Hi, we need a driverless machine that takes plastic totes out of our racks, carries a batch to the packing stations and puts them back. We run the warehouses and our own fitters do the repairs. A stopped machine blocks an aisle, so worn parts have to come off where it stands, and a dead one must be easy to tow. Plan on 300 a year. A fabrication and machine shop will build them. It won't make injection moulds or casting tools for this run.

The building is fixed. Aisles are 1,100 mm between rack faces, with closed shelves on both sides from 300 to 3,800 mm above the floor. Sprinkler pipes hang at 4.7 m. At the aisle ends there's a 1.9 m circle to turn in. Totes are 600 x 400 x 295 mm and stand end-on, 20 mm behind the shelf edge, 20 mm apart and up to 10 mm off centre. Each end wall has a pocket 72 mm wide and 16 mm deep behind a lip. It's open from below, and the lip's lower edge is 75 mm above the tote's base. The floor has code labels, and our chargers are 48 V floor contacts.

It should hold eight totes besides the one it's handling. A tote weighs 30 kg as a rule and 50 kg at most, with no more than 300 kg aboard. I'd like at least 1.5 m/s along the aisle, 0.8 m/s up and down, and 5.4 hours on a charge. Empty it may weigh 600 kg, which is what our recovery trolley takes. The aisles are fenced but technicians do go in, so stop functions need to meet PL d. It's dry indoors, with cardboard dust.

# The design

## What the aisle and the tote decide

The rack faces lie 550 mm from the aisle's middle, and a tote's near end 570. The machine has to reach that on both sides and at 3,800 mm height, then stow the tote in one of eight places on board. The load cases are a 50 kg tote on the edge of the handling deck, a jammed tote at full drive force, and an emergency stop with 300 kg aboard.

## Taking hold of the tote

Side arms would have to reach 620 mm past the shelf edge. With totes 20 apart and each up to 10 off centre, the gap for an arm can close altogether. A tongue underneath fails because the shelves are closed. The end pocket needs no room in the rack, so a hook takes the tote there.

The hook's nose is 40 wide in the 72 pocket, which leaves 16 to each side against the 10 asked. It rises 40. Engaged, its top stands 17 above the lip's lower edge; lowered, it is 23 below. Two aluminium pushers beside it push the tote out again.

## One fork for two racks and eight trays

A fork fixed across the aisle could serve both racks, but would need a second conveyor to reach the trays. I let the fork turn instead, so the same hook serves left, right and rear. Two columns stand 640 apart, and the tote passes between them to trays behind. A single column would stand in its way.

The slew axis lies 400 ahead of the wheel axle. The tote's corner sweeps a radius of about 445, inside the base's half width of 460, and stops 50 short of the mast's face. The trays have a pitch of 410, the highest at 3,385.

A telescopic mast would help only under low doors. With 4.7 m free, a fixed mast of 4,220 does the job.

## Bridge and hook travel

The deck's nose is 385 from the slew axis at rest. A bridge moves it out by up to 250, to close the gap to the shelf. For a tote 20 behind the shelf edge, bridge and hook travel 155 + 610 = 765 of their 250 + 650.

Each slide has a 400 W gearmotor, 7:1, on a 24-tooth, 5 mm belt: 1.27 N m x 7 / 0.0191 m = 465 N, rated at 440 after losses. Dragging 50 kg at a friction of 0.3 takes 147 N. Both slides run on size 15 profile rails. The tote rides on polyethylene runners with a 12 mm ramp, for totes that sit low.

## Slewing

The fork with a 50 kg tote has an inertia of about 6.5 kg m² (estimate). Reaching 90 degrees/s in 0.3 s takes 6.5 x 1.57 / 0.3 = 34 N m; the drive is rated at 50. A crossed roller bearing, 90 x 210 x 25, takes the tilting moment alone. With 500 N at 590 mm this is 295 N m, or 2 x 295 / 0.1475 = 4 kN on the bearing before its axial load, against 76.8 kN static.

## Lifting at the full height

A 32 mm ball screw with a lead of 40 would turn at 1,200 rpm for 0.8 m/s. Over 3.9 m it whips at about 270. Toothed belts have no such limit.

The moving parts weigh about 79 kg (estimate). With 50 kg aboard the lift needs 129 x 9.81 = 1,265 N. A 1.5 kW gearmotor of 16:1 on 40-tooth pulleys gives 1,400 N rated, 2,800 peak, and 1 m/s. Two steel-cord belts of 3,000 N share the load, and either holds it alone. One pulley sits on a clamping bush, tightened once both belts pull alike.

The carriage runs on eight acetal rollers with sealed bearings, set by eccentrics. Fork and tote, 91 kg at 527 mm, give 470 N m. Over rollers 276 apart that is 0.85 kN a main roller, before the carriage's own weight.

## A base that spins within its own length

With a fixed axle near one end, a 1,700 base would swing through almost 3 m. Two driven wheels at the middle, with nose and tail as arcs about the same centre, turn within 1,704 over the bumpers.

Four twin-wheel castors carry most of the weight. Springs press the drive wheels down, so grip hardly changes with load. Each spring is 33 shorter than free: 33 x 13.2 N/mm = 435 N. Two springs and the drive unit's own weight give 1.01 kN a wheel. At a friction of 0.6 both wheels grip with 1.21 kN. The brakes pull 2 x 3.2 x 16 / 0.1 = 1,024 N, so the tyres roll on. With 300 kg aboard that is 1.3 m/s², or 1.25 m from 1.8 m/s.

## What the shop makes

At 300 a year, chassis and carriage are welded from laser-cut S235 plate, sawn bar and tube. Only the carriage's cheeks are S355 plate. The mast's pedestals are faced and drilled after welding, in one setting, because the columns copy any error over 4 m. The columns are sawn from a 6063 extrusion whose section includes roller channel and screw ports. The same section in steel would weigh 2.9 times as much.

The large covers are vacuum-formed ABS, 3 thick, with at least 3 degrees of draft. The fork's skin is bent 5052 sheet. Motors, reducers, bearings, rails, belts, castors and most electrics are bought; two circuit boards are our own. None of our own parts needs an injection mould or a casting tool.

## Power, cables and stopping

The battery holds 48 V x 42 Ah = 2.0 kWh, which allows 373 W on average over 5.4 hours. Its 24 kg sit in the tail, opposite the fork. A floor camera with its lens 100 above the floor reads the labels.

The mast's energy chain bends at R63, and its 8 mm cables need 60. A slip ring passes power and signals to the turning fork, and two small chains lead on to bridge and hook. Three laser scanners, safety edges, stop buttons and a tilt sensor go to a PL d safety controller. It drops two contactors in series and the drives' torque-off inputs.

## Building and repairing it

The chassis gets its wheels, electrics and lift shaft first, then the columns and front covers. The carriage is lowered between the columns, the head closes the mast, and the belts are threaded and clamped. Fork, trays, battery and hood follow.

The lift belts are open-ended and come off at the carriage. The slew belt is endless, so the fork must come off first. A roller comes out past the upright's end with the carriage on the mast. Hood and battery slide out to the rear; the rear scanner comes off in between. A spring-return key releases the wheel or lift brakes while it is held, also from an outside 24 V supply. For towing, each machine comes with a hand release: a held button on a 3 m lead, with its own 24 V battery. It opens the wheel brakes through the station's socket, whose cap must come off first and so breaks the stop circuit. The beams end in tow eyes, reached through two openings in the hood.

## Check against the brief

- Aisle: met. 924 over the bumpers leaves 88 a side.
- Turning circle: met, 1,704. Height: met, 4,220.
- Shelves: met. The working deck runs from 277 to 3,867.
- Reach and tote position: met, 765 of 900 and 16 of 10.
- Eight totes and one in hand: met.
- 50 kg tote: to be tested. The carriage's 15 mm cheeks reach an estimated 214 MPa when the hook jams, close to S235's yield, so they are S355: 355 / 214 = 1.66. At the top shelf, dragging it onto a level deck uses up to 0.67 of the 0.95 kN m at which the empty machine starts to heel.
- 300 kg aboard: to be tested. The castors have no rocker. Standing on three, the worst carries an estimated 3.0 kN of its 3.43.
- Travel speed: met at 1.8 m/s with the deck low. Above 1.5 m deck height only 0.3 m/s is allowed, because hard braking in reverse would lift the front castors.
- Lift speed: met, 1 m/s.
- Run time: to be tested against the 373 W.
- Charger and labels: 48 V contacts under the tail and the floor camera are there, but their fit to your floor isn't shown. The contact plates lie 64 apart between centres and 14 above the floor, and the camera sees 120 x 80. The charger's drawing and the labels' size must come from you before release.
- Empty mass: met on the estimate of 490 kg.
- PL d: missed. A wedge up to 130 wide at the right rear stays unseen, and the safety edges have a gap at each drive wheel. A fourth scanner on the right flank must cover the wedge, and removable lengths of edge the gaps; their room has to be worked out, as the tilt sensor stands where the scanner would go. The whole circuit's level is to be calculated to ISO 13849-1, then tested.
- Cardboard dust: to be tested. The rollers' bearings are sealed, but the lift and hook belts lie open.
- Repair where it stands: met for rollers, lift belts and battery; missed for the slew belt, which needs the fork taken off. To be tested for the bridge and hook belts, which are endless too, and for drive wheels and castors, which need covers off and the machine jacked up. The slew belt must become an open one, its ends clamped together on a straight run, where the clamp never reaches a pulley. The clamp's room and its hold at peak torque are to be tested.
- Easy towing: to be tested. Eyes that ended with the beams would lie 97 inside the hood, which would have to come off; lengthened by 80, they are reached through its openings. The key would tie a second person to the machine, so whoever tows holds the release on its lead. With 300 kg aboard the pull is an estimated 790 x 9.81 x 0.03 = 232 N, before the gears' drag.

The weakest point is pulling at the top shelf. Empty, with its castors trailing inward, the machine starts to heel at (4.81 - 2.02) kN x 0.339 m = 0.95 kN m. A force limit of 1.1 kN m on the slides would let it heel, so at the racks the limit is 0.7, to be checked once the first machine is weighed. At the trays it is 1.1: a pull there can't heel the machine, and a heavy tote has to climb the tray's catch. Dragging a 50 kg tote takes 147 N x 3.89 m = 0.57 kN m, and its weight on the deck's nose adds at most 491 N x (0.54 - 0.339) m = 0.10 kN m, before the slides' own shift. With the limit at 0.7 that makes 0.80 before the shift, which leaves little for a tote that sticks. The tilt sensor backs this up. Above 3 m the 0.7 won't draw 50 kg up the deck's 15 degree ramp: with half the weight on the ramp and half on the shelf that takes 245 N x (0.62 + 0.30) = 225 N, or 0.88 kN m at the top. There the deck meets a heavy tote level, which is to be tested. There is no separate fall catch besides the second belt, and the lift and hook belts lie open, which relies on the fence. Technicians go inside it, so the lift shaft needs a second spring brake of well over 1,265 N x 0.0509 m = 64 N m, which the key opens too, and the belts need guards at their pulleys. Both are missed, and their room has to be worked out: the well cover stands 86 from the shaft's axis, and the hook belt's jaw runs too close to its pulleys for fillers like the bridge belt's.

The model below doesn't yet have the fourth scanner, the edges at the drive wheels, the open slew belt, the second lift brake or the guards of the lift and hook belts. Its release waits for all of them.

design.py (build123d, millimetres) builds the pieces and their assembly, and ends with product, the parts list, where each made piece names the folder of its shop programs. Its other words: bodies: what moves as one, the first standing still; joins: how the copies of a body hold; joints: a tree, each at 0 in the pose drawn; stops: copies that meet at the end of a range; couples: gears, screws, belts and cables; rolls: how it runs on the floor; springs: their two ends; cables: drawn only; order: each copy with the way it comes from, and how far; show: about six seconds of the product at work; along: threaded on before the wire is fixed; carries: the load of its use; yearly: how many are made in a year; spec: the ratings, loads, sizes and flows of such a product; drives: what moves each axis; tools: tool points with their payload. Part 1 of 6:

FILE: design.py
"""Tote-handling mast robot: two-wheel base, twin mast with eight trays, slewing fork with bridge and hook."""

import functools
import math

from build123d import *


# The origin lies on the floor between the drive wheels; the nose points to -y. Sides are given for +x.
UP, DOWN, EAST, WEST, BACK, FRONT = (0, 0, 1), (0, 0, -1), (1, 0, 0), (-1, 0, 0), (0, 1, 0), (0, -1, 0)
SIDES = (1, -1)
PITCH = {3: 0.5, 4: 0.7, 5: 0.8, 6: 1, 8: 1.25, 10: 1.5, 12: 1.75}  # ISO metric coarse
TIGHT, PLASTIC_TIGHT, SEAT_FIT = 0.03, 0.09, 0.01  # interference of press fits, oversize of a k5 or m6 shaft
CLEAR = {3: 3.4, 4: 4.5, 5: 5.5, 6: 6.6, 8: 9, 10: 11, 12: 13.5}  # ISO 273, medium

# Base covers
BASE_R, BASE_W, CORNER_R = 850, 920, 90  # nose and tail are arcs about the turning centre
SKIRT_Z, DECK_Z, HOOD_Z = 48, 110, 370
WALL, DRAFT, SEAM, COVER_HOLE = 3, 3, 2, 7  # seams and screw holes leave the covers room to grow with heat
DECK_EDGE, HOOD_EDGE, HOOD_BEVEL = 8, 12, 16
RECESS_R, RECESS_X, RECESS_CORNER, RECESS_Z, RECESS_DRAFT = 740, 270, 50, 78, 5
NOSE_END, HOOD_START = -230, 92
RAMP_FOOT, RAMP_TOP, CREST_Y = -215, (-135, 310), 50
SCOOP_X, SCOOP_TURN, SCOOP_LEAN = 406, 41, 16  # the shoulder's inner face, cut back round the fork's sweep
PLINTH_Y, PLINTH_Z = -62, 190  # step over the wheel reducer
BULKHEAD_X, BULKHEAD_Y = 250, 150
WINDOW, WINDOW_Z, WINDOW_CORNER, WINDOW_T, WINDOW_LAP = (110, 36), 81, 6, 2, 3
LAMP_SLOT, LAMP_Z, LAMP_TURN, LAMP_SCREW_TURN = (135, 251, 10), 90, 13, 5.2
BUMPER_Z, BUMPER_PROUD, BUMPER_LIP, BUMPER_END = (18, 47), 2, 10, 158
STRIP_X, STRIP_Y, STRIP_T = (295, 323), (-530, -236), 2
STOP_AT, SCANNER_AT, ISOLATOR_AT = (412, -648), (-388, -675), (375, 675)
PLUG_D, PLUG_TURN = 10, 222  # blanked hole in the scanner's corner; degrees round that corner
REAR_SCANNER_AT, TAIL_SLOT = (0, 806), (540, 34, 155)  # as low as the front one, behind a slot in the hood: wide, high, middle
SIDE_SCANNER_AT, SIDE_SLOT = (414, 455), (205, 665)  # watches the left flank through a like slot: from, to along the robot
SCANNER_FOOT, SCANNER_FOOT_SCREWS = (40, 32, (-26, 16)), [(58, -17), (58, 7)]  # their bracket: half the top, foot, from and to along the robot
ISOLATOR_Z, ISOLATOR_FOOT, ISOLATOR_W = HOOD_Z - WALL - 10, (535, 570), 60  # on a bracket under the hood
ISOLATOR_SCREWS = [(ISOLATOR_AT[0] + s * 18, ISOLATOR_FOOT[0] + 14) for s in SIDES]
SCANNER_EARS, SCANNER_HOLES, SCANNER_PLATE_T = [(32, -24), (-32, 24)], [(0, 22), (0, -22)], 4

# Chassis
FLOOR_Z, FLOOR_TOP, FLOOR_INSET, PLATE = 25, 35, 12, 10
BEAM_X, BEAM_END, BEAM_Z = 283, 700, 100
TOW_EYE, TOW_LUG, TOW_Z, TOW_END, TOW_SLOT = 24, 50, 94, 780, (90, 56)  # at the rear end of each beam, behind an opening in the hood
LOW_RIBS, LOW_RIB_Z, HIGH_RIBS, HIGH_RIB_Z = (-690, -260), 72, (163, 306), 150
DUCT_X, DUCT_Y, DUCT_Z, DUCT_SLOT = 160, -630, 53, (84, 20)  # cable slots in ribs and beams
PEDESTAL_Y, PEDESTAL_Z, PEDESTAL_T, PEDESTAL_BLANK = (60, 335), 160, 12, 15
PILLAR_AT, PILLAR_D, PILLAR_L, STAY_THREAD = (392, 185), 22, PEDESTAL_Z - FLOOR_TOP, 20
CASTOR_X, CASTOR_Y, CASTOR_H, CASTOR_TRAIL, CASTOR_BOLTS = 365, (-540, 650), 88, 26, 28
CASTOR_WHEEL, CASTOR_TREAD, CASTOR_EDGE, CASTOR_GAP = 65, 22, 4, 10  # twin wheels, which roll round each other as the castor swivels
POT_D, POT_WALL, CAP_T = 140, 4, 8
POST_D = 16
NOSE_POSTS = [(s * x, y) for s in SIDES for x, y in ((415, -410), (415, -300), (357, -255))]
SHOULDER_POSTS = [(325, -205), (306, -135)]
RECESS_POSTS = [(s * 220, -344) for s in SIDES]
WELL_POSTS = [(s * 220, y) for s in SIDES for y in (-190, 110)]
PANEL_POSTS = [(s * 266, y) for s in SIDES for y in (337, 583)]
HOOD_POSTS = [(s * x, y) for s in SIDES for x, y in ((400, 400), (394, 520), (266, 738))]

# Drive wheels and their suspension
WHEEL_D, WHEEL_W, WHEEL_X, WHEEL_WEB, HUB_CIRCLE = 200, 50, 420, (412, 424), 45
AXLE_Z = WHEEL_D / 2
ROD_D, ROD_Y, ROD_TOP, BOUNCE, COLLAR_D = 20, 130, 212, 8, 35
ROD_L, ROD_THREAD, SPACER_L = ROD_TOP - FLOOR_TOP, 10, ROD_TOP - PEDESTAL_Z - PEDESTAL_T
ROD_TAP = 35  # the upper screws are long enough to draw the springs down
BUSH_D, BUSH_L, BUSH_PLAY = 23, 20, 0.06  # wrapped composite bush 20 x 23 x 20, ISO 3547; one at each end of a block
BLOCK_X, BLOCK_W, BLOCK_Z = (390, 445), 45, (53, 139)
BLOCK_SCREWS = [(y, z) for y in (-15, 15) for z in (70, 120)]
WHEEL_PLATE_X, WHEEL_BOLTS, WHEEL_PILOT, TOP_PLATE_T = 380, 35, 72, 8
WHEEL_GEAR_X, WHEEL_RATIO = 335, 16
SPRING_D, SPRING_WIRE, SPRING_COILS, SPRING_FREE = 32, 4, 9, 106  # 435 N each: grip for the brakes and for a laden turn, and the rest of the weight on the castors

COLUMN_X, COLUMN_Y, COLUMN_W, COLUMN_D = 320, 95, 60, 205
COLUMN_Z, COLUMN_TOP, HEAD_T = PEDESTAL_Z + 2 * PEDESTAL_T, 4202, 8
COLUMN_WALL, COLUMN_BACK, CHANNEL_DEEP, ROLLER_PLAY, SIDE_PLAY = 4, 8, 24, 0.1, 0.25
CHANNEL_W = 53
PORTS = [(47, 15), (13, 72), (30, 130), (30, 188)]  # M10 screw ports, from the inner front corner
MAST_BOLTS = [(u, v) for u in (16, 44) for v in (-17, 223)]
MAST_DOWEL, MAST_DOWELS = 8, [(COLUMN_W / 2, v) for _, v in MAST_BOLTS[:2]]
FITTING_V, DUCT_D, DUCT_LOW = 100, 25, 260  # fittings and cable holes in the outer wall
AERIAL_Z, STATION_Z, CHAIN_FIX_Z, FLAG_U = 465, 1245, 2330, 33
CHAIN_EXITS = (CHAIN_FIX_Z + 210, CHAIN_FIX_Z + 150)
JIG_HOLE, JIG_V, JIG_DROP = 7, 182, 60  # a hole in the inner wall under each tray
COVERS, COVER, COVER_Z, COVER_V, COVER_SCREWS = 3, (40, 189, 30, 1240, 1.5), 420, 182, range(40, 1240, 290)  # chain cover: out, deep, flange, long, thick
COVER_Y, COVER_LIP = 74, 17  # the lip keeps the chain from swinging forward
TRAYS, TRAY_Z, TRAY_PITCH = 8, 515, 410
TRAY_W, TRAY_Y, TRAY_L, TRAY_LIP, TRAY_T = 440, 115, 620, 35, 1.5
TRAY_CATCH = 180, 18, 20  # the turned-up tab that keeps a tote aboard and out of the carriage's way: wide, long, degrees
TRAY_GUIDE, TRAY_GUIDE_Y, TRAY_FLARE = (405, 25), (10, 80, 590), 10  # strips that centre the tote: apart, high; mouth, knee, end; degrees
BAR, BAR_H, BAR_WALL, BAR_SCREWS, BEARER_X, BEARER_WALL = 40, 20, 2, (21, 39), 170, 1.5
BAR_PIN, BAR_PINS = (6, 50), (9, 51)  # spring pins set the columns' spacing and keep the mast from racking
BAR_INSERT = COLUMN_W, BAR - 2 * BAR_WALL - 0.2, 12
FLAG_T = BRACKET_T = 2
BAR_Y = COLUMN_Y + COLUMN_D
BEARER_L = TRAY_Y + TRAY_L - BAR_Y - BAR - 15
CATCH_BEARER_Y = TRAY_Y + TRAY_CATCH[1] + 5  # a third bearer lies across under the catch, on which a tote's end rides

# Belts: pitch, width, back, land, tooth depth, tooth root and tip; HTD 8M and 5M
HTD8, HTD5 = (8, 25, 1.5, 0.7, 3.2, 4.6, 2.4), (5, 15, 1.2, 0.6, 2, 3.05, 1.4)
HTD5_GROOVE = 2.2, 1.6, 6, 0.48  # ISO 13050 H5M: depth, root radius, degrees of flank, tip radius
LIFT_TEETH, SMALL_TEETH, SLEW_TEETH, SLEW_BELT_TEETH = 40, 24, 144, 295
LIFT_R, SMALL_R, SLEW_R = (n * p / math.tau for n, p in ((LIFT_TEETH, 8), (SMALL_TEETH, 5), (SLEW_TEETH, 5)))

# Energy chains: wide, high, an end link's length, its wall, its ear, its screws, bend radius (7.5 x the thickest cable or more), pitch
CHAINS = {"Mast": (26, 26, 40, 3, 40, (-12, -30), 63, 20), "Bridge": (33, 18, 25, 2, 30, (-9, -22), 55, 20), "Hook": (9, 23, 18, 2, 22, (-7, -16), 30, 10)}

# Carriage
UPRIGHT_X, UPRIGHT_Y, UPRIGHT_Z = (264, 309), (107, 147), (290, 630)
ROLLER_D, ROLLER_W, ROLLER_OUT, ECCENTRIC, ECCENTRIC_HEX = 52, 18, 15, 1, 22  # a spanner fits between upright and column
ROLLER_LOW, ROLLER_LIP, SEAT_SHORT = -3, 0.3, 0.2  # the bearing snaps in behind the lip; a washer clamps it on its k5 seat
ROLLER_BEARING, ROLLER_EYE, ECCENTRIC_COLLAR = (15, 35, 11), 30, (19, 2)  # ball bearing 6202
ROLLER_Y, MAIN_ROLLERS, SIDE_ROLLERS = sum(UPRIGHT_Y) / 2, (322, 598), (352, 568)
ROLLER_SHIFT = [s * ((CHANNEL_W - ROLLER_D) / 2 - ROLLER_PLAY) for s in SIDES]  # the fork's weight lays the low rollers on the back track, the high ones on the front
SIDE_ROLLER_X = COLUMN_X - ROLLER_D / 2 - SIDE_PLAY
AXLE_HOLE, AXLE_ACCESS = 8.2, 14  # an eccentric is screwed on from the upright's open side; without that screw its roller slides out past the upright's end
FRAME_Z, CROSS_Y, ARM_X, ARM_END, NOSE_CUT = (200, 250), (50, 100), (112, 142), -520, 40
CROSS_WALL, ARM_WALL, NOSE_T = 4, 3, 4
CHEEK_T, CHEEK_THROAT = 15, 20  # the cheeks alone join the fork's frame to the uprights; their inside corner is a wide radius
PAD, PAD_Z, CLAMP_TEETH = (45, 40, 144), 456, 8  # teeth held at each end of the belt
CLAMP_SCREWS = [(x, z) for x in (-17.5, 17.5) for z in (-52, -20, 20, 52)]
CHAIN_AT, CHAIN_ARM_X, CHAIN_ARM, CHAIN_EAR = (-398, 89, 610), -290, (50, 5), 16  # the arm: high, thick; its ear is narrower than the link
CHAIN_BLOCK, CHAIN_BLOCK_SCREWS = (30, 16, 60), (0, 42)
JUNCTION, JUNCTION_AT = ((36, 135, 30), 9), (-294, 465)
LIFT_SENSOR_Z = 500

# Lift drive
BELT_X, LIFT_Z, LIFT_SPAN, LIFT_RATIO = 294.5, 240, 3864, 16
LIFT_Y = UPRIGHT_Y[1] + PAD[1] + HTD8[2] + LIFT_R
SHAFT_D, SHAFT_HALF, SHAFT_LEAD, KEY, KEY_DEEP, LIFT_PULLEY_W = 25, 311, 0.5, (8, 7), 4, 32  # keys to DIN 6885
SHAFT_FIT = SHAFT_D - 0.04  # slides through hubs and bearings
KEYS = [(-BELT_X, 25), (0, 70)]  # middle, length
LOCKING_BUSH = 34, 55, 14  # sleeve, flange, its width. The left pulley turns on it until both belts carry alike, then one radial screw locks it
BEARER_PLATE_X, BEARER_T, LIFT_GEAR, LIFT_BOLTS = 250, 12, 110, 38
UNIT_BOLTS, UNIT_FLANGE, UNIT_RIM, UNIT_GRUB_Z, UNIT_GRUBS = 99, 14, 33.7, 30.8, (0, 120)  # flange units to the sizes of UCFL205
CLEVIS, CLEVIS_SLOT, CLEVIS_CORNER, CLEVIS_Z, IDLER_PIN, IDLER_FLANGE = (45, 50), 33, 6.5, (-20, 60, 82), 20, (106, 2)
CLEVIS_SCREWS = [(s * 11, 0) for s in SIDES]  # in line with the axle: together they tension the belt, one against the other they track it
BUFFER_X, LOW_BUFFER, HIGH_BUFFER = 298, (25, 20, 6), (40, 40, 8)  # diameter, height, stud
LIFT_RANGE = (PEDESTAL_Z + PEDESTAL_T + LOW_BUFFER[1] - UPRIGHT_Z[0], COLUMN_TOP - HIGH_BUFFER[1] - UPRIGHT_Z[1])
LIFT_OVERRUN, SLOW_RUN = 20, 140  # work ends this far from a buffer; on a flag the safety controller allows 250 mm/s, or it brakes the lift within 100
FLAG_L, FLAG_SCREWS = LIFT_OVERRUN + SLOW_RUN + 10, (-60, 60)

# Slew
SLEW_Y, SEAT_Z, SLEW_RATIO, SLEW_TURN = -400, 226, 10, 27.5
RING = (90, 210, 25)  # bolted crossed roller bearing
RING_CIRCLES, RING_SINK, RING_TRACK = (112, 187), 8.6, 147.5
PILOT_PLAY = 0.05
SEAT_T, SEAT_SUNK, SEAT_D, SEAT_JIG = 12, 1.5, RING[1] + 0.2, 98  # the bearing's seat is milled flat after welding
SLEW_PILOT = (RING[0] - PILOT_PLAY, 4)
SLEW_BELT_Z, SLEW_BORE, SLEW_FACE, SLEW_HUB = 265, 70, 17, 134
SLEW_FLANGE, SLEW_FLANGE_T, SLEW_FLANGE_CIRCLE = (188, 236), 1.5, 204  # a ring on each face of the large pulley keeps the belt on
SLIP_D, SLIP_Z, SLIP_FLANGE, SLIP_SPIGOT, SLIP_EYE, SLIP_CIRCLE = 54, (182, 268), (58, 10), 30, 26, 46  # slip ring: its stator, its rotor's flange and spigot
SLIP_TAB = 100, 16, 1.5  # the stator's torque tab: reach, wide, thick
SLEW_PAD_X, SLEW_PAD_Y, SLEW_PLATE_T = (-195, -45), (70, 100), 8
SLEW_SCREWS, SLEW_SENSOR_AT = [(x, 85) for x in (-180, -85, -60)], (127, -260)  # the first screw is the motor plate's pivot
GUARD_T, GUARD_GAP, GUARD_PAD, GUARD_X = 6, 4, (16, 50, 12), -sum(ARM_X) / 2
GEAR_PILOT, GEAR_CIRCLE, GEAR_L = 40, 52, 80  # planetary reducer, size 60
STAND, STAND_GAP, STAND_WEB, BELT_RISE = (56, 70, 40), 48, 8, 12
STAND_SCREWS, STAND_SLOT = [(x, y) for x in (-18, 18) for y in (-29.5, 29.5)], (11.5, 7.5)  # slid along its slots, a stand tensions its belt

# Fork, from the slew axis; its mouth points to -x
FORK_W, FORK_R, FORK_CORNER, FORK_ARC, MOUTH_X, HOUSING_X = 575, 420, 40, 39, -272, 232
SKIN_Z, LEDGE_Z, LID_Z, SKIN_T = 280, 472, 649, 2.5
NOTCH = [(29, 34, 280, 368), (33, 38, 315, 345), (24, 30, 360, 368)]  # from, to in degrees round the back; from, to in height
LEDGE_X, LEDGE_Y, LEDGE_LIP = -208, 211, 60
LID_X, LID_SLOT, EYE_AT = 285, (342, 188, 206), (-258, 454)
GUIDE, GUIDE_FLARE, GUIDE_Z, GUIDE_SCREWS = (6, 30), 60, 435, (-170, 0, 170)
BED_T, BED_PLAY, FOOT, FEET_X = 10, 1, 16, (-235, 0, 190)
BED_TOP = SKIN_Z + BED_T
RAIL, RAIL_PITCH, RAIL_SINK, RAIL_H = 15, 60, 5.3, 24  # profile rail size 15, flanged carriage
CAR_L, CAR_BLOCK, CAR_W, CAR_HOLES = 61.4, 39.4, 47, [(x, y) for x in (-15, 15) for y in (-19, 19)]
DATUM_PIN, DATUM_HOLE, DATUM_PROUD = (4, 8), 3.98, 3  # each paired rail is pushed against three dowels
BRIDGE_X, BRIDGE_Y, BRIDGE_T, BRIDGE_STROKE = -385, 200, 6, 250
BRIDGE_Z = BED_TOP + RAIL_H
BRIDGE_TOP = BRIDGE_Z + BRIDGE_T
BRIDGE_RAIL, BRIDGE_RAIL_Y, BRIDGE_CARS = 520, 120, (25, 225)
BRIDGE_DRIVE, BRIDGE_SPAN, BRIDGE_JAW_X = (273, 246), 505, 148
HOOK_RAIL, HOOK_RAIL_X, HOOK_RAIL_Y, HOOK_CAR_X, HOOK_STROKE = 720, -15, 70, 310, 650
HOOK_DRIVE_X, HOOK_SPAN, HOOK_JAW_X, SLIDE_RATIO = 378, 740, 328, 7
JAW, JAW_GROOVE, JAW_SCREW = (36, 12, 20), (3.2, 2.1, 0.4), 10  # grooves for HTD 5M: wide, deep, chamfer
NIP_BLOCK, NIP_OUT, NIP_SCREWS = (40, 25, 20), 46, (-10, 10)  # fillers in the bridge belt's loop, and their distance from the pulleys
END_STOP, STOP_PAD_T, STOP_SCREWS, STOP_SIDE = (22, 16, 22), 3, (9, 19), 24.5
RUNNER, RUNNER_X, RUNNER_Y, RUNNER_SCREWS, RUNNER_SUNK = (30, 35), (BRIDGE_X, 205), 180, (-320, -170, 0, 170), 1
RUNNER_NOSE = 45, 12  # a ramp of 15 degrees lifts the tote aboard: long, high. Its toe lies above the hook's end stop and idler
SLIDE_X, SLIDE_Y, SLIDE_T = (238, 347), 95, 6
SLIDE_Z = BRIDGE_TOP + RAIL_H
POST_X, POST_Y, POST_TOP, GUSSET_Y = 248, 70, 623, 32
RISE_RAIL, RISE_RAIL_Z, RISE_CAR_Z, RISE = 130, 463, 473, 40
HOOK_W, HOOK_T, HOOK_Z, HOOK_ARM, HOOK_TIP = 60, 12, (403, 503), 12, (177, 186, 447)
HOOK_NOSE, HOOK_NECK_R, HOOK_TAPER, HOOK_LEAD = 40, 10, 5, (1.5, 4)  # width in the tote's pocket; lead-ins toward its wall and its lip
CYLINDER_Z, CYLINDER_SCREWS = (533, 623), (548, 608)
CAMERA, CAMERA_AT, CAMERA_SCREWS = (30, 44, 30), (BRIDGE_X + 17, 36), [(0, 12), (0, -12)]  # under the bridge's nose, below the load
BRIDGE_CHAIN_X, BRIDGE_CHAIN_Y, HOOK_CHAIN_X, HOOK_CHAIN_Y = (-30, 90), -236, (57, 312), -159  # mouths of the fixed and the moving link
PUSHER_D, PUSHER_L, PUSHER_SINK, PUSHER_AT = 25, 53, (11, 34), (54, 390)
FORK_BOARD, FORK_BOARD_AT, BOARD_RAIL = (76, 100), (280, -250, 405), 4
FORK_BRACKET_SCREWS = [(255, -228), (305, -228)]
BRIDGE_SENSOR_AT, HOOK_SENSOR_AT, SENSOR_HOLES = (215, -160), (325, 38), (-8, 2)
SENSOR_H, SENSOR_GAP, DOG_D = 10, 2, 12
DOG_L, SENSOR_PAD_H = RAIL_H - SENSOR_H - SENSOR_GAP, SKIN_Z - FRAME_Z[1] - SENSOR_H - SENSOR_GAP
TOTE, TOTE_X, TOTE_Z, TOTE_LIP = (600, 400, 295), -105, BRIDGE_TOP + RUNNER[1], 75
TRAY_STEP = 9  # the deck stands this far above a tray while the tote passes its catch
HEEL_MOMENT = 700, 1100  # at the racks, at the trays
HEEL_TRIP, TRAVEL_TRIP = 0.5, 3  # degrees that stop the drives: of heel added while the robot stands and picks; of tilt at any time

# Electrics. Each unit: its size, its sockets, its middle on the panel; two M4 screws 8 beyond its ends
PANEL, PANEL_Y, PANEL_T = (556, 270), 460, 4
PANEL_TOP = RECESS_Z - WALL + PANEL_T
UNITS = {"Servo drive": ((40, 150, 100), 8, [(240, 460), (-240, 460), (190, 460)]),
         "Computer": ((120, 100, 50), 6, [(-150, 400)]),
         "Converter": ((70, 100, 35), 4, [(-40, 400)]),
         "Braking resistor": ((40, 120, 25), 1, [(40, 410)]),
         "Contactor": ((46, 46, 60), 3, [(120, 375), (120, 470)]),
         "Fuse holder": ((30, 50, 30), 2, [(120, 550)]),
         "Control fuse": ((20, 40, 24), 2, [(78, 375)]),
         "Terminal block": ((30, 100, 30), 7, [(78, 500)])}
FLOOR_UNITS = {"Safety controller": ((40, 170, 90), 13, [(-362, 475)]),  # beside the panel
               "Tilt sensor": ((36, 50, 24), 1, [(-415, 460)]),
               "Brake release": ((30, 70, 40), 5, [(316, 500)])}
MAIN_BOARD, MAIN_BOARD_AT, BOARD_T, STANDOFF = (120, 90), (-150, 530), 1.6, 8
MAIN_PLUGS = [(20 * k - 40, 37) for k in range(5)] + [(20 * k - 30, -37) for k in range(4)]
FORK_PLUGS = [(15 * k - 22.5, s * FORK_BOARD[1] / 2) for s in SIDES for k in range(4)]
BATTERY, BATTERY_Y, BATTERY_PLUGS = (440, 150, 300), 697, [(120, 230), (-120, 230), (-170, 230), (-70, 240)]  # plus, minus, charge, CAN
BATTERY_SCREWS = [(s * 234, BATTERY_Y + y) for s in SIDES for y in (-60, 60)]
CHARGE_Y, CHARGE_X, CHARGE_SCREWS, FLOOR_CAMERA_SCREWS = 490, 32, 70, 44
TOWER, TOWER_WALL, TOWER_LID_T, TOWER_TOP = (120, 80), 3, 4, 101  # holds the floor camera's lens 100 above the floor, where it sees 120 x 80
NOSE_BRACKET_Y, NOSE_SCREWS = -800, 30


def belt_span(r1, r2, length):
    """Centre distance of two pulleys under a belt of that length."""
    span = length / 2
    for _ in range(20):
        slant = math.asin((r1 - r2) / span)
        span = (length - r1 * (math.pi + 2 * slant) - r2 * (math.pi - 2 * slant)) / (2 * math.cos(slant))
    return span


def polar(radius, degrees):
    return radius * math.cos(math.radians(degrees)), radius * math.sin(math.radians(degrees))


def ring_of(circle, count, start=0):
    return [polar(circle / 2, start + 360 * k / count) for k in range(count)]


def square_of(half):
    return [(a * half, b * half) for a in SIDES for b in SIDES]


def shifted(spots, *by):
    return [tuple(a + b for a, b in zip(spot, by)) for spot in spots]


def corners_of(size):
    """Mounting holes of a board."""
    return [(a * (size[0] / 2 - BOARD_RAIL), b * (size[1] / 2 - BOARD_RAIL)) for a in SIDES for b in SIDES]


def sockets_of(size, count):
    """Mouths of a unit's sockets, in a row along its top."""
    wide, long, high = size
    row = [(k - (count - 1) / 2) * max(wide, long) / count for k in range(count)]
    return [(u, 0, high + 6) if wide > long else (0, u, high + 6) for u in row]


def rail_holes(length):
    count = (length - 12) // RAIL_PITCH + 1
    return [(k - (count - 1) / 2) * RAIL_PITCH for k in range(count)]


def stops_of(home, out, rail_y):
    """The two faces that end a slide's stroke; each stop lies along its own +x."""
    return [Pos(home + CAR_BLOCK / 2, rail_y + STOP_SIDE), Pos(out - CAR_BLOCK / 2, rail_y + STOP_SIDE) * Rot(0, 0, 180)]


def stop_holes(stops):
    return [tuple((stop * Pos(u, 0)).position)[:2] for stop in stops for u in STOP_SCREWS]


def datums(length, x, y):
    """Dowels beside the ends and the middle of both rails of a pair."""
    return [(x + k * (length / 2 - 20), s * y + RAIL / 2 + DATUM_PIN[0] / 2) for s in SIDES for k in (-1, 0, 1)]


def feet_of(units):
    return [(x, y + s * (size[1] / 2 + 8)) for size, _, spots in units.values() for x, y in spots for s in SIDES]


def link_holes(chain, mouth, y):
    """Screws of an end link on the fork, whose mouth points to -x."""
    return [(mouth + CHAINS[chain][2] - u, y) for u in CHAINS[chain][5]]


def chain_length(chain, fixed, ends):
    """From the fixed link to the furthest place of the moving one, the bend and a spare link, in whole links."""
    *_, radius, pitch = CHAINS[chain]
    return pitch * math.ceil((max(abs(end - fixed) for end in ends) + math.pi * radius) / pitch + 1)


def slope(degrees):
    return math.tan(math.radians(degrees))


SLEW_SPAN = belt_span(SLEW_R, SMALL_R, SLEW_BELT_TEETH * HTD5[0])
SLEW_MOTOR_AT = shifted([polar(SLEW_SPAN, 90 + SLEW_TURN)], 0, SLEW_Y)[0]
SLEW_PLATE_Z = SLEW_BELT_Z - BELT_RISE + STAND[2] - SLEW_PLATE_T
GUARD_Y = SLEW_Y - GUARD_X / slope(SLEW_TURN)  # where the belt's middle crosses the arm
GUARD_SCREWS = [(0, s * 15) for s in SIDES]
WINDOW_R = BASE_R - (WINDOW_Z - SKIRT_Z) * slope(DRAFT) - WALL - 0.05
WINDOW_ARC = math.degrees((WINDOW[0] + 24) / WINDOW_R)
GEAR_SCREWS = ring_of(GEAR_CIRCLE, 4, 45)
POSTS = {"Short post": RECESS_POSTS + WELL_POSTS + PANEL_POSTS, "Hood post": HOOD_POSTS,
         "Deck post": NOSE_POSTS + [(s * x, y) for s in SIDES for x, y in SHOULDER_POSTS] + shifted(SCANNER_EARS, *SCANNER_AT)}
CASTORS = [(s * CASTOR_X, y) for s in SIDES for y in CASTOR_Y[::-1]]
RODS = [(s * WHEEL_X, s * y) for s in SIDES for y in (-ROD_Y, ROD_Y)]
TRAY_LEVELS = [TRAY_Z + k * TRAY_PITCH for k in range(TRAYS + 1)]  # the last bar is a tie without a tray
COVER_LEVELS = [COVER_Z + k * COVER[3] for k in range(COVERS)]
DUCTS = [(1, z) for z in (DUCT_LOW, AERIAL_Z - 55)] + [(-1, z) for z in (DUCT_LOW, *CHAIN_EXITS)]  # side, height
FLAG_LEVELS = [LIFT_SENSOR_Z + z + s * (LIFT_OVERRUN + SLOW_RUN - FLAG_L / 2) for s, z in zip(SIDES, LIFT_RANGE)]
UNIT_SCREWS, FLOOR_UNIT_SCREWS = feet_of(UNITS), feet_of(FLOOR_UNITS)
BRACKET_SCREWS = ISOLATOR_SCREWS, shifted(SCANNER_FOOT_SCREWS, *REAR_SCANNER_AT), shifted([(-x, -y) for x, y in SCANNER_FOOT_SCREWS], *SIDE_SCANNER_AT)
CHAIN_BLOCK_Y = CHAIN_AT[1] + CHAINS["Mast"][1] + 2 * CHAINS["Mast"][6]  # behind the loop
BAR_PIN_SPOTS = [(u, z - BAR_H / 2) for z in TRAY_LEVELS for u in BAR_PINS]
SLEW_DOWELS, SLIP_SCREWS = ring_of(RING_CIRCLES[0], 2, 90), ring_of(SLIP_CIRCLE, 3, 60)
SLEW_FLANGE_SCREWS = ring_of(SLEW_FLANGE_CIRCLE, 6)
SLEW_FACES = [Pos(0, 0, SLEW_BELT_Z + s * SLEW_FACE / 2) * turn for s, turn in zip(SIDES, (Rot(0, 0, 0), Rot(180, 0, 30)))]  # upper, lower; their screws are staggered
BRIDGE_DATUMS, HOOK_DATUMS = datums(BRIDGE_RAIL, 0, BRIDGE_RAIL_Y), datums(HOOK_RAIL, HOOK_RAIL_X, HOOK_RAIL_Y)
HOOK_LEG_Y = HOOK_CHAIN_Y + 2 * CHAINS["Hook"][6]  # the hook's chain lies on its side
BRIDGE_LINK_HOLES = [link_holes("Bridge", x, BRIDGE_CHAIN_Y) for x in BRIDGE_CHAIN_X]
HOOK_LINK_HOLES = [link_holes("Hook", x, y) for x, y in zip(HOOK_CHAIN_X, (HOOK_CHAIN_Y, HOOK_LEG_Y))]
RISER_H = BED_TOP + 2 * CHAINS["Bridge"][6] - BRIDGE_TOP
FEET = [(x, s * (FORK_W / 2 - SKIN_T - FOOT / 2)) for s in SIDES for x in FEET_X]
NIP_BLOCKS = shifted([(-NIP_OUT, 0), (NIP_OUT - BRIDGE_SPAN, 0)], *BRIDGE_DRIVE)
BRIDGE_STOPS = stops_of(BRIDGE_CARS[1], BRIDGE_CARS[0] - BRIDGE_STROKE, BRIDGE_RAIL_Y)
HOOK_STOPS = stops_of(HOOK_CAR_X, HOOK_CAR_X - HOOK_STROKE, HOOK_RAIL_Y)
JAW_OUT = (SMALL_R + HTD5[2] + JAW[1] / 2, SMALL_R - HTD5[3] - JAW[1] / 2)  # back jaw, toothed jaw, from the pulleys' line
BRIDGE_JAWS = [(BRIDGE_JAW_X, BRIDGE_DRIVE[1] - y) for y in JAW_OUT]
HOOK_JAWS = [(HOOK_JAW_X, -y) for y in JAW_OUT]
RISE_X = POST_X - RAIL_H - HOOK_T / 2  # the hook's shank and the cylinder's rod


# Features, used inside a builder
def at(point, way=UP, x=None):
    """A place whose z points along way."""
    x = x or (BACK if abs(way[0]) > 0.9 else Vector(EAST) - Vector(way) * way[0])
    return Plane(point, x, way).location


def block(x, y, z, mode=Mode.ADD):
    with Locations((sum(x) / 2, sum(y) / 2, sum(z) / 2)):
        Box(abs(x[1] - x[0]), abs(y[1] - y[0]), abs(z[1] - z[0]), mode=mode)


def boss(d, spots, way, length, mode=Mode.ADD):
    with Locations(*[at(spot, way) for spot in spots]):
        Cylinder(d / 2, length, align=(Align.CENTER, Align.CENTER, Align.MIN), mode=mode)


def bore(d, spots, way, depth):
    boss(d, spots, way, depth, Mode.SUBTRACT)


def cone(d, spots, way, depth):
    with Locations(*[at(spot, way) for spot in spots]):
        Cone(d / 2, 0, depth, align=(Align.CENTER, Align.CENTER, Align.MIN), mode=Mode.SUBTRACT)


def tap(d, spots, way, depth):
    """Blind thread: its core hole runs three pitches deeper and ends in the drill's point."""
    core, deep = round(d - PITCH[d] + 0.01, 1), depth + 3 * PITCH[d]
    bore(d, spots, way, depth)
    bore(core, spots, way, deep)
    cone(core, [Vector(spot) + Vector(way) * deep for spot in spots], way, core / 2 / slope(59))


def sink(d, spots, way, depth):
    """Clearance hole with the countersink of ISO 10642."""
    bore(CLEAR[d], spots, way, depth)
    cone(2.24 * d, spots, way, 1.12 * d)


def holes(d, spots):
    with Locations(*spots):
        Circle(d / 2, mode=Mode.SUBTRACT)


def slots(length, width, spots, turn=0):
    with Locations(*spots):
        SlotOverall(length, width, turn, mode=Mode.SUBTRACT)


def patch(u, v, radius=0, mode=Mode.ADD):
    with Locations((sum(u) / 2, sum(v) / 2)):
        size = abs(u[1] - u[0]), abs(v[1] - v[0])
        RectangleRounded(*size, radius, mode=mode) if radius else Rectangle(*size, mode=mode)


def outline(points, radius=0, mode=Mode.ADD):
    with BuildSketch(mode=Mode.PRIVATE) as shape:
        turning = sum(a[0] * b[1] - a[1] * b[0] for a, b in zip(points, [*points[1:], points[0]]))
        Polygon(*(points if turning > 0 else points[::-1]), align=None)
        if radius:
            fillet(shape.vertices(), radius)
    add(shape.sketch, mode=mode)


def lifted(spots, z):
    return [(*spot, z) for spot in spots]


def turned(points):
    """A solid of revolution about z from its half section (radius, z)."""
    with BuildPart() as part:
        with BuildSketch(Plane.XZ):
            outline(points)
        revolve(axis=Axis.Z)
    return part.part


def tube(width, height, wall, length, plane):
    """Hollow section with the corner radii of EN 10219."""
    with BuildPart() as part:
        with BuildSketch(plane):
            RectangleRounded(width, height, 2 * wall)
            RectangleRounded(width - 2 * wall, height - 2 * wall, wall, mode=Mode.SUBTRACT)
        extrude(amount=length)
    return part.part


def angle_section(u, v, t):
    """Two legs of sheet, bent at an inner radius of one thickness; the outer corner is the origin."""
    with BuildSketch() as section:
        Polygon((0, 0), (u, 0), (u, t), (t, t), (t, v), (0, v), align=None)
        fillet(section.vertices().sort_by_distance((t, t, 0))[0], t)
        fillet(section.vertices().sort_by_distance((0, 0, 0))[0], 2 * t)
    return section.sketch


# Base covers. Each is its outer body less the same body one wall further in.
def base_plan(inset, z):
    with BuildSketch(Plane.XY.offset(z)) as plan:
        Circle(BASE_R - inset)
        Rectangle(BASE_W - 2 * inset, 2 * BASE_R + 10, mode=Mode.INTERSECT)
        fillet(plan.vertices(), CORNER_R - inset)
    return plan.sketch


def base_body(wall, top):
    low = SKIRT_Z - 6 * wall
    with BuildPart() as part:
        extrude(base_plan(wall + (low - SKIRT_Z) * slope(DRAFT), low), amount=top - wall - low, taper=DRAFT)
    return part.part


@functools.cache
def nose_body(wall):
    with BuildPart() as part:
        add(base_body(wall, DECK_Z))
        inset = -10 * slope(RECESS_DRAFT) - wall
        with BuildSketch(Plane((0, 0, DECK_Z + 10), EAST, DOWN)) as recess:
            Circle(RECESS_R - inset)
            Rectangle(2 * (RECESS_X - inset), 2 * BASE_R, mode=Mode.INTERSECT)
            fillet(recess.vertices(), RECESS_CORNER - inset)
        extrude(amount=DECK_Z + 10 - RECESS_Z + wall, taper=RECESS_DRAFT, mode=Mode.SUBTRACT)
        fillet(part.faces().sort_by(Axis.Z)[-1].edges(), DECK_EDGE - wall)
        fillet(part.faces().filter_by(Plane.XY).sort_by(Axis.Z)[1].edges(), DECK_EDGE + wall)
        split(bisect_by=Plane((0, NOSE_END + 8 * wall, DECK_Z), EAST, (0, -1, -0.1 * bool(wall))))
    return part.part


def nose_wall(turn, z, depth=0):
    """A place on the nose's outside, so many degrees from its middle; its z points outward."""
    return Rot(0, 0, turn) * Pos(0, -BASE_R + (z - SKIRT_Z) * slope(DRAFT), z) * Rot(90 - DRAFT, 0, 0) * Pos(0, 0, -depth)


LAMP_TURNS = [s * LAMP_TURN + t * LAMP_SCREW_TURN for s in SIDES for t in SIDES]
CORNER_AT = CORNER_R - BASE_W / 2, -math.sqrt((BASE_R - CORNER_R) ** 2 - (BASE_W / 2 - CORNER_R) ** 2)
CORNER_PLUG = Pos(*CORNER_AT) * Rot(0, 0, PLUG_TURN + 90) * Pos(0, BASE_R - CORNER_R) * nose_wall(0, LAMP_Z)


def make_nose_cover():
    with BuildPart() as part:
        add(nose_body(0))
        add(nose_body(WALL), mode=Mode.SUBTRACT)
        with BuildSketch(Plane.XZ.offset(RECESS_R + 50)):
            with Locations((0, WINDOW_Z)):
                RectangleRounded(*WINDOW, WINDOW_CORNER)
            start, end, height = LAMP_SLOT
            with Locations(*[(s * (start + end) / 2, LAMP_Z) for s in SIDES]):
                SlotOverall(end - start, height)
        extrude(amount=70, mode=Mode.SUBTRACT)
        with Locations(*[nose_wall(turn, LAMP_Z) for turn in LAMP_TURNS]):
            Cylinder(CLEAR[5] / 2, 4 * WALL, mode=Mode.SUBTRACT)
        with Locations(CORNER_PLUG):
            Cylinder(PLUG_D / 2, 4 * WALL, mode=Mode.SUBTRACT)
        bore(COVER_HOLE, lifted(NOSE_POSTS + shifted(SCANNER_EARS, *SCANNER_AT), DECK_Z) + lifted(RECESS_POSTS, RECESS_Z), DOWN, WALL + 1)
        bore(22.5, lifted([STOP_AT], DECK_Z), DOWN, WALL + 1)  # 22 mm panel hole, IEC 60947-5-1
        bore(20, lifted([SCANNER_AT], DECK_Z), DOWN, WALL + 1)
    return part.part


def faceted(faces, radius, wall):
    """A convex body inside faces (point, outward way), its edges rounded, one wall further in."""
    with BuildPart() as part:
        block((200, 600), (-400, 300), (-40, 500))
        for point, way in faces:
            way = Vector(way).normalized()
            split(bisect_by=Plane(Vector(point) - way * radius, z_dir=-way))
        offset(amount=radius - wall, kind=Kind.ARC)
    return part.part


@functools.cache
def shoulder_body(wall):
    side_top = BASE_W / 2 - (HOOD_Z - SKIRT_Z) * slope(DRAFT)
    side = ((BASE_W / 2, 0, SKIRT_Z), (1, 0, slope(DRAFT)))
    well = ((RECESS_X, 0, DECK_Z), (-1, 0, slope(RECESS_DRAFT)))
    ends = [((0, NOSE_END - 30, DECK_Z), (0, -1, 0.1)), ((0, HOOD_START + 30, HOOD_Z), (0, 1, 0.1))]
    ramp_y, ramp_z = RAMP_TOP
    hump = [side, ends[1], ((0, 0, HOOD_Z), UP), ((side_top - HOOD_BEVEL, 0, HOOD_Z), (1, 0, 1)),
            ((0, RAMP_FOOT, DECK_Z), (0, DECK_Z - ramp_z, ramp_y - RAMP_FOOT)),
            ((0, ramp_y, ramp_z), (0, ramp_z - HOOD_Z, CREST_Y - ramp_y)),
            ((SCOOP_X, RAMP_FOOT, DECK_Z), (*polar(-1, SCOOP_TURN), slope(SCOOP_LEAN))),
            ((COLUMN_X, 0, PLINTH_Z), (-1, 0, slope(DRAFT)))]
    plinth = [well, ends[1], ((0, 0, PLINTH_Z), UP), ((0, PLINTH_Y, PLINTH_Z), (0, -1, 0.15)), ((COLUMN_X + 50, 0, 0), EAST)]
    with BuildPart() as part:
        add(faceted([side, well, *ends, ((0, 0, DECK_Z), UP)], DECK_EDGE, wall))
        add(faceted(plinth, DECK_EDGE, wall))
        add(faceted(hump, HOOD_EDGE, wall))
        split(bisect_by=Plane.XY.offset(SKIRT_Z - 6 * wall))
    return part.part


@functools.cache
def make_left_shoulder():
    with BuildPart() as part:
        add(shoulder_body(0))
        split(bisect_by=Plane((0, NOSE_END + SEAM, 0), EAST, BACK))
        split(bisect_by=Plane((0, HOOD_START - SEAM, 0), EAST, FRONT))
        add(shoulder_body(WALL), mode=Mode.SUBTRACT)
        bore(COVER_HOLE, lifted(SHOULDER_POSTS, DECK_Z), DOWN, WALL + 1)
    return part.part


def make_right_shoulder():
    return mirror(make_left_shoulder(), Plane.YZ)


@functools.cache
def hood_body(wall):
    bevel_z = HOOD_Z - HOOD_BEVEL / (1 - slope(DRAFT)) - wall * 0.43  # where the side meets the 45 degree bevel
    with BuildPart() as part:
        add(base_body(wall, bevel_z + wall))
        extrude(part.faces().sort_by(Axis.Z)[-1], amount=HOOD_Z - wall - bevel_z, taper=45)
        fillet([edge for edge in part.edges() if edge.bounding_box().min.Z > bevel_z - 0.1 and edge.bounding_box().size.Z < 0.1], HOOD_EDGE - wall)
        split(bisect_by=Plane((0, HOOD_START - 8 * wall, HOOD_Z), EAST, (0, 1, -0.1 * bool(wall))))
    return part.part


def hood_notch():
    """The opening for columns, belts and carriage."""
    x, y = COLUMN_X + COLUMN_W + 3, BAR_Y + 3
    half = [(x, HOOD_START - 30), (x, y), (BULKHEAD_X + 2, y), (BULKHEAD_X + 2, BULKHEAD_Y)]
    with BuildSketch() as notch:
        outline(half + [(-u, v) for u, v in half[::-1]], 5)
    return notch.sketch


def make_hood():
    with BuildPart() as part:
        add(hood_body(0))
        add(hood_body(WALL), mode=Mode.SUBTRACT)
        with BuildSketch(Plane.XY.offset(HOOD_Z)):
            add(hood_notch())
        extrude(amount=-2 * WALL, mode=Mode.SUBTRACT)
        with BuildSketch(Plane.XZ.offset(-BASE_R)):
            with Locations((0, TAIL_SLOT[2])):
                SlotOverall(*TAIL_SLOT[:2])
            with Locations(*[(s * (BEAM_X + PLATE / 2), TOW_Z) for s in SIDES]):
                SlotOverall(*TOW_SLOT)
        extrude(amount=100, mode=Mode.SUBTRACT)
        with BuildSketch(Plane.YZ.offset(BASE_W / 2)):
            with Locations((sum(SIDE_SLOT) / 2, TAIL_SLOT[2])):
                SlotOverall(SIDE_SLOT[1] - SIDE_SLOT[0], TAIL_SLOT[1])
        extrude(amount=-20, mode=Mode.SUBTRACT)
        bore(COVER_HOLE, lifted(HOOD_POSTS, HOOD_Z), DOWN, WALL + 1)
        bore(22.5, lifted([ISOLATOR_AT], HOOD_Z), DOWN, WALL + 1)  # for the isolator's key
    return part.part


def make_well_cover():
    half, front = RECESS_X - 4, NOSE_END + SEAM - BULKHEAD_Y - WALL
    with BuildPart() as part:
        with BuildSketch(Plane((-half, 0, 0), FRONT, WEST)):
            add(angle_section(-front, HOOD_Z - RECESS_Z - 1, WALL))
        extrude(amount=-2 * half)
        for s in SIDES:
            block((s * BULKHEAD_X, s * half), (-15, 0), (0, HOOD_Z), Mode.SUBTRACT)
        with BuildSketch():
            with Locations((0, -BULKHEAD_Y - WALL)):
                RectangleRounded(TOWER[0] + 10, TOWER[1] + 10, 10)  # round the camera's tower and its welds
            patch((-TOWER[0] / 2 - 28, 0), (-BULKHEAD_Y - WALL - 8, -BULKHEAD_Y - WALL + 8), 6)  # for its cable
        extrude(amount=WALL, mode=Mode.SUBTRACT)
        bore(COVER_HOLE, lifted(shifted(WELL_POSTS, 0, -BULKHEAD_Y - WALL), 0), UP, WALL)
    return part.part


def make_window():
    with BuildPart() as part:
        with BuildSketch(Plane.YZ):
            patch((-WINDOW_R, WINDOW_T - WINDOW_R), (-WINDOW[1] / 2 - WINDOW_LAP, WINDOW[1] / 2 + WINDOW_LAP))
        revolve(axis=Axis.Z, revolution_arc=WINDOW_ARC)
    return part.part


def make_deck_strip():
    width, length = STRIP_X[1] - STRIP_X[0], STRIP_Y[1] - STRIP_Y[0]
    with BuildPart() as part:
        with BuildSketch():
            outline([(0, 0), (width / 2, 0), (width, width), (width, length), (0, length)], 3)
        extrude(amount=STRIP_T)
    return part.part


def make_scanner_plate():
    with BuildPart() as part:
        with BuildSketch():
            RectangleRounded(80, 72, 12)
            holes(20, [(0, 0)])
            holes(CLEAR[5], SCANNER_EARS)
        extrude(amount=SCANNER_PLATE_T)
        sink(4, lifted(SCANNER_HOLES, 0), UP, SCANNER_PLATE_T)
    return part.part


def z_section(foot, high, top, t):
    """A Z of sheet. Its foot lies along -u and its top along +u from the web, whose face is at u = 0."""
    with BuildSketch() as section:
        with Locations(Pos(t, 0) * Rot(0, 0, 90)):
            add(angle_section(high / 2, foot + t, t))
        with Locations(Pos(0, high) * Rot(0, 0, -90)):
            add(angle_section(high / 2, top, t))
    return section.sketch


def make_scanner_bracket():
    """Its origin is on the floor plate, under the scanner."""
    (half, foot, (front, back)), t = SCANNER_FOOT, SCANNER_PLATE_T
    high = DECK_Z + t - FLOOR_TOP
    with BuildPart() as part:
        with BuildSketch(Plane((half, front, 0), WEST, BACK)):
            add(z_section(foot, high, 2 * half - t, t))
        extrude(amount=back - front)
        bore(14, [(0, 0, high)], DOWN, t)
        sink(4, [(y, x, high - t) for x, y in SCANNER_HOLES], UP, t)
        bore(CLEAR[5], lifted(SCANNER_FOOT_SCREWS, 0), UP, t)
    return part.part


def make_isolator_bracket():
    """Its origin is on the floor plate, under the isolator."""
    (toe, web), high = (y - ISOLATOR_AT[1] for y in ISOLATOR_FOOT), ISOLATOR_Z - FLOOR_TOP
    with BuildPart() as part:
        with BuildSketch(Plane((0, web, 0), BACK, EAST)):
            add(z_section(web - toe, high, ISOLATOR_W / 2 - web, SCANNER_PLATE_T))
        extrude(amount=ISOLATOR_W / 2, both=True)
        bore(22.5, [(0, 0, high)], DOWN, SCANNER_PLATE_T)  # 22 mm panel hole, IEC 60947-5-1
        bore(CLEAR[5], lifted(shifted(ISOLATOR_SCREWS, -ISOLATOR_AT[0], -ISOLATOR_AT[1]), 0), UP, SCANNER_PLATE_T)
    return part.part

# Chassis: one weldment
def make_floor_plate():
    with BuildPart() as part:
        with BuildSketch():
            add(base_plan(FLOOR_INSET, 0))
            for s in SIDES:
                patch((s * (WHEEL_X - WHEEL_W / 2 - 4), s * BASE_W), (-92, 92), 10, Mode.SUBTRACT)
            holes(POT_D - 2 * POT_WALL, CASTORS)
            RectangleRounded(TOWER[0] - 2 * TOWER_WALL, TOWER[1] - 2 * TOWER_WALL, TOWER_WALL, mode=Mode.SUBTRACT)  # the floor camera looks through here
            slots(2 * CHARGE_X + 24, 24, [(0, CHARGE_Y)])
            patch((-110, 110), (-620, -340), 30, Mode.SUBTRACT)
            holes(4, FLOOR_UNIT_SCREWS)
            holes(5, [(s * CHARGE_SCREWS, CHARGE_Y) for s in SIDES] + [(s * NOSE_SCREWS, NOSE_BRACKET_Y + 22) for s in SIDES])
            holes(5, [spot for spots in BRACKET_SCREWS for spot in spots])
            holes(8, BATTERY_SCREWS)
            holes(CLEAR[ROD_THREAD], RODS)
            holes(POST_D + 0.3, [spot for spots in POSTS.values() for spot in spots])  # plug-welded from below
        extrude(amount=PLATE)
        sink(8, lifted([(s * PILLAR_AT[0], PILLAR_AT[1]) for s in SIDES], 0), UP, PLATE)
    return part.part


def make_beam():
    low, high = BEAM_Z - FLOOR_TOP, PEDESTAL_Z - FLOOR_TOP
    with BuildPart() as part:
        with BuildSketch(Plane.YZ):
            outline([(-BEAM_END, 0), (BEAM_END, 0), (BEAM_END, low), (PEDESTAL_Y[1] + 150, high), (PEDESTAL_Y[0] - 100, high), (PEDESTAL_Y[0] - 120, low), (-BEAM_END, low)])
            patch((BEAM_END - TOW_LUG, TOW_END), [TOW_Z - FLOOR_TOP + s * TOW_LUG / 2 for s in SIDES], 20)
            holes(TOW_EYE, [(TOW_END - TOW_LUG / 2, TOW_Z - FLOOR_TOP)])
            slots(*DUCT_SLOT, [(DUCT_Y, DUCT_Z - FLOOR_TOP)])
            slots(110, 60, [(380, 65)])
        extrude(amount=PLATE)
    return part.part


def rib(top):
    with BuildPart() as part:
        with BuildSketch(Plane.XZ):
            patch((-BEAM_X, BEAM_X), (0, top - FLOOR_TOP))
            slots(*DUCT_SLOT, [(s * DUCT_X, DUCT_Z - FLOOR_TOP) for s in SIDES])
            if top > BEAM_Z:
                slots(120, 50, [(s * DUCT_X, 70) for s in SIDES])
        extrude(amount=-PLATE)
    return part.part


def make_low_rib():
    return rib(LOW_RIB_Z)


def make_high_rib():
    return rib(HIGH_RIB_Z)


def make_pedestal_web():
    with BuildPart() as part:
        with BuildSketch(Plane.XZ):
            Rectangle(100, PEDESTAL_Z - FLOOR_TOP, align=(Align.CENTER, Align.MIN))
            holes(70, [(0, AXLE_Z - FLOOR_TOP)])  # the wheel motor's cables
        extrude(amount=-PLATE)
    return part.part


def pedestal(thick):
    """Its origin is under the column's inner front corner. Both are faced and drilled in one setting of the welded chassis."""
    inner, (front, back) = BEAM_X - COLUMN_X, (y - COLUMN_Y for y in PEDESTAL_Y)
    pillar = PILLAR_AT[0] - COLUMN_X, PILLAR_AT[1] - COLUMN_Y
    with BuildPart() as part:
        with BuildSketch():
            outline([(inner, front), (COLUMN_W + 8, front), (COLUMN_W + 8, pillar[1] - 30), (pillar[0] + 14, pillar[1] - 15), (pillar[0] + 14, back), (inner, back)], 3)
            holes(10, MAST_BOLTS)
            holes(MAST_DOWEL, MAST_DOWELS)
            holes(20, PORTS)
            holes(CLEAR[8], [pillar])
            holes(LOW_BUFFER[2], [(BUFFER_X - COLUMN_X, ROLLER_Y - COLUMN_Y)])
        extrude(amount=thick)
    return part.part


def make_pedestal():
    return pedestal(PEDESTAL_T)


def make_right_pedestal():
    return mirror(pedestal(PEDESTAL_T), Plane.YZ)


def shaft_plate(t, gap, d, spots):
    """An upright between the high ribs, open at the top for the lift shaft, which is its origin."""
    with BuildPart() as part:
        with BuildSketch(Plane.YZ):
            patch((HIGH_RIBS[0] + PLATE - LIFT_Y, HIGH_RIBS[1] - LIFT_Y), (FLOOR_TOP - LIFT_Z, 52))
            slots(200 + gap, gap, [(0, 100)], 90)
            holes(80, [(0, -125)])
            holes(d, spots)
        extrude(amount=t)
    return part.part


def make_bearing_plate():
    return shaft_plate(BEARER_T, 40, 12, [(s * UNIT_BOLTS / 2, 0) for s in SIDES])


def make_torque_plate():
    return shaft_plate(PLATE, 50, CLEAR[8], square_of(LIFT_BOLTS))


def make_castor_pot():
    with BuildPart() as part:
        boss(POT_D, [(0, 0, 0)], UP, CASTOR_H - FLOOR_TOP)
        Hole(POT_D / 2 - POT_WALL)
    return part.part


def make_castor_cap():
    with BuildPart() as part:
        with BuildSketch():
            Circle(POT_D / 2 - 2)
            holes(CLEAR[8], square_of(CASTOR_BOLTS))
        extrude(amount=CAP_T)
    return part.part


def make_camera_tower():
    """Keeps stray light from the floor camera's view."""
    return tube(*TOWER, TOWER_WALL, TOWER_TOP - TOWER_LID_T - FLOOR_TOP, Plane.XY)


def make_tower_lid():
    with BuildPart() as part:
        with BuildSketch():
            RectangleRounded(TOWER[0] - TOWER_WALL, TOWER[1] - TOWER_WALL, 1.5 * TOWER_WALL)
            holes(50, [(0, 0)])
            holes(4, [(s * FLOOR_CAMERA_SCREWS, 0) for s in SIDES])
        extrude(amount=TOWER_LID_T)
    return part.part


def post(top):
    with BuildPart() as part:
        boss(POST_D, [(0, 0, 0)], UP, top - WALL - FLOOR_Z)
        tap(5, [(0, 0, top - WALL - FLOOR_Z)], DOWN, 14)
    return part.part


def make_short_post():
    return post(RECESS_Z)


def make_deck_post():
    return post(DECK_Z)


def make_hood_post():
    return post(HOOD_Z)


def stay(d, length, thread, deep):
    """A round bar, chamfered and tapped at both ends."""
    with BuildPart() as part:
        boss(d, [(0, 0, 0)], UP, length)
        chamfer(part.edges().filter_by(GeomType.CIRCLE), 1)
        tap(thread, [(0, 0, 0)], UP, deep)
        tap(thread, [(0, 0, length)], DOWN, deep)
    return part.part


def make_pillar():
    return stay(PILLAR_D, PILLAR_L, 8, STAY_THREAD)


# Suspension
def make_guide_rod():
    """Its screws float in their holes, and are tightened with the drive unit on the rods."""
    return stay(ROD_D, ROD_L, ROD_THREAD, ROD_TAP)


def make_tie_spacer():
    with BuildPart() as part:
        boss(PILLAR_D, [(0, 0, 0)], UP, SPACER_L)
        Hole(CLEAR[8] / 2)
    return part.part


def make_stop_collar():
    with BuildPart() as part:
        boss(COLLAR_D, [(0, 0, 0)], UP, BLOCK_Z[0] - BOUNCE - FLOOR_TOP)
        Hole(ROD_D / 2 + 0.1)
        chamfer(part.edges().group_by(Axis.Z)[-1], 0.5)
    return part.part


def make_bush_block():
    """Its origin is on the rod, at the block's underside."""
    height = BLOCK_Z[1] - BLOCK_Z[0]
    with BuildPart() as part:
        block([x - WHEEL_X for x in BLOCK_X], (-BLOCK_W / 2, BLOCK_W / 2), (0, height))
        bore(BUSH_D, [(0, 0, 0)], UP, height)
        for z, way in ((0, UP), (height, DOWN)):
            cone(BUSH_D + 1, [(0, 0, z)], way, BUSH_D / 2 + 0.5)
        tap(6, [(BLOCK_X[0] - WHEEL_X, y, z - BLOCK_Z[0]) for y, z in BLOCK_SCREWS], EAST, 12)
    return part.part


def make_wheel_plate():
    """Its origin is on the axle; the peak meets the top plate at the end of the spring's travel."""
    end, (low, high), peak = ROD_Y + BLOCK_W / 2, (z - AXLE_Z for z in BLOCK_Z), ROD_TOP - BOUNCE - AXLE_Z
    half = [(55, low - 6), (70, low), (end, low), (end, high), (55, high + 6), (25, peak)]
    with BuildPart() as part:
        with BuildSketch(Plane.YZ):
            outline(half + [(-y, z) for y, z in half[::-1]], 5)
            holes(WHEEL_PILOT + 0.4, [(0, 0)])
            holes(CLEAR[6], square_of(WHEEL_BOLTS) + [(s * ROD_Y + y, z - AXLE_Z) for s in SIDES for y, z in BLOCK_SCREWS])
        extrude(amount=PLATE)
    return part.part
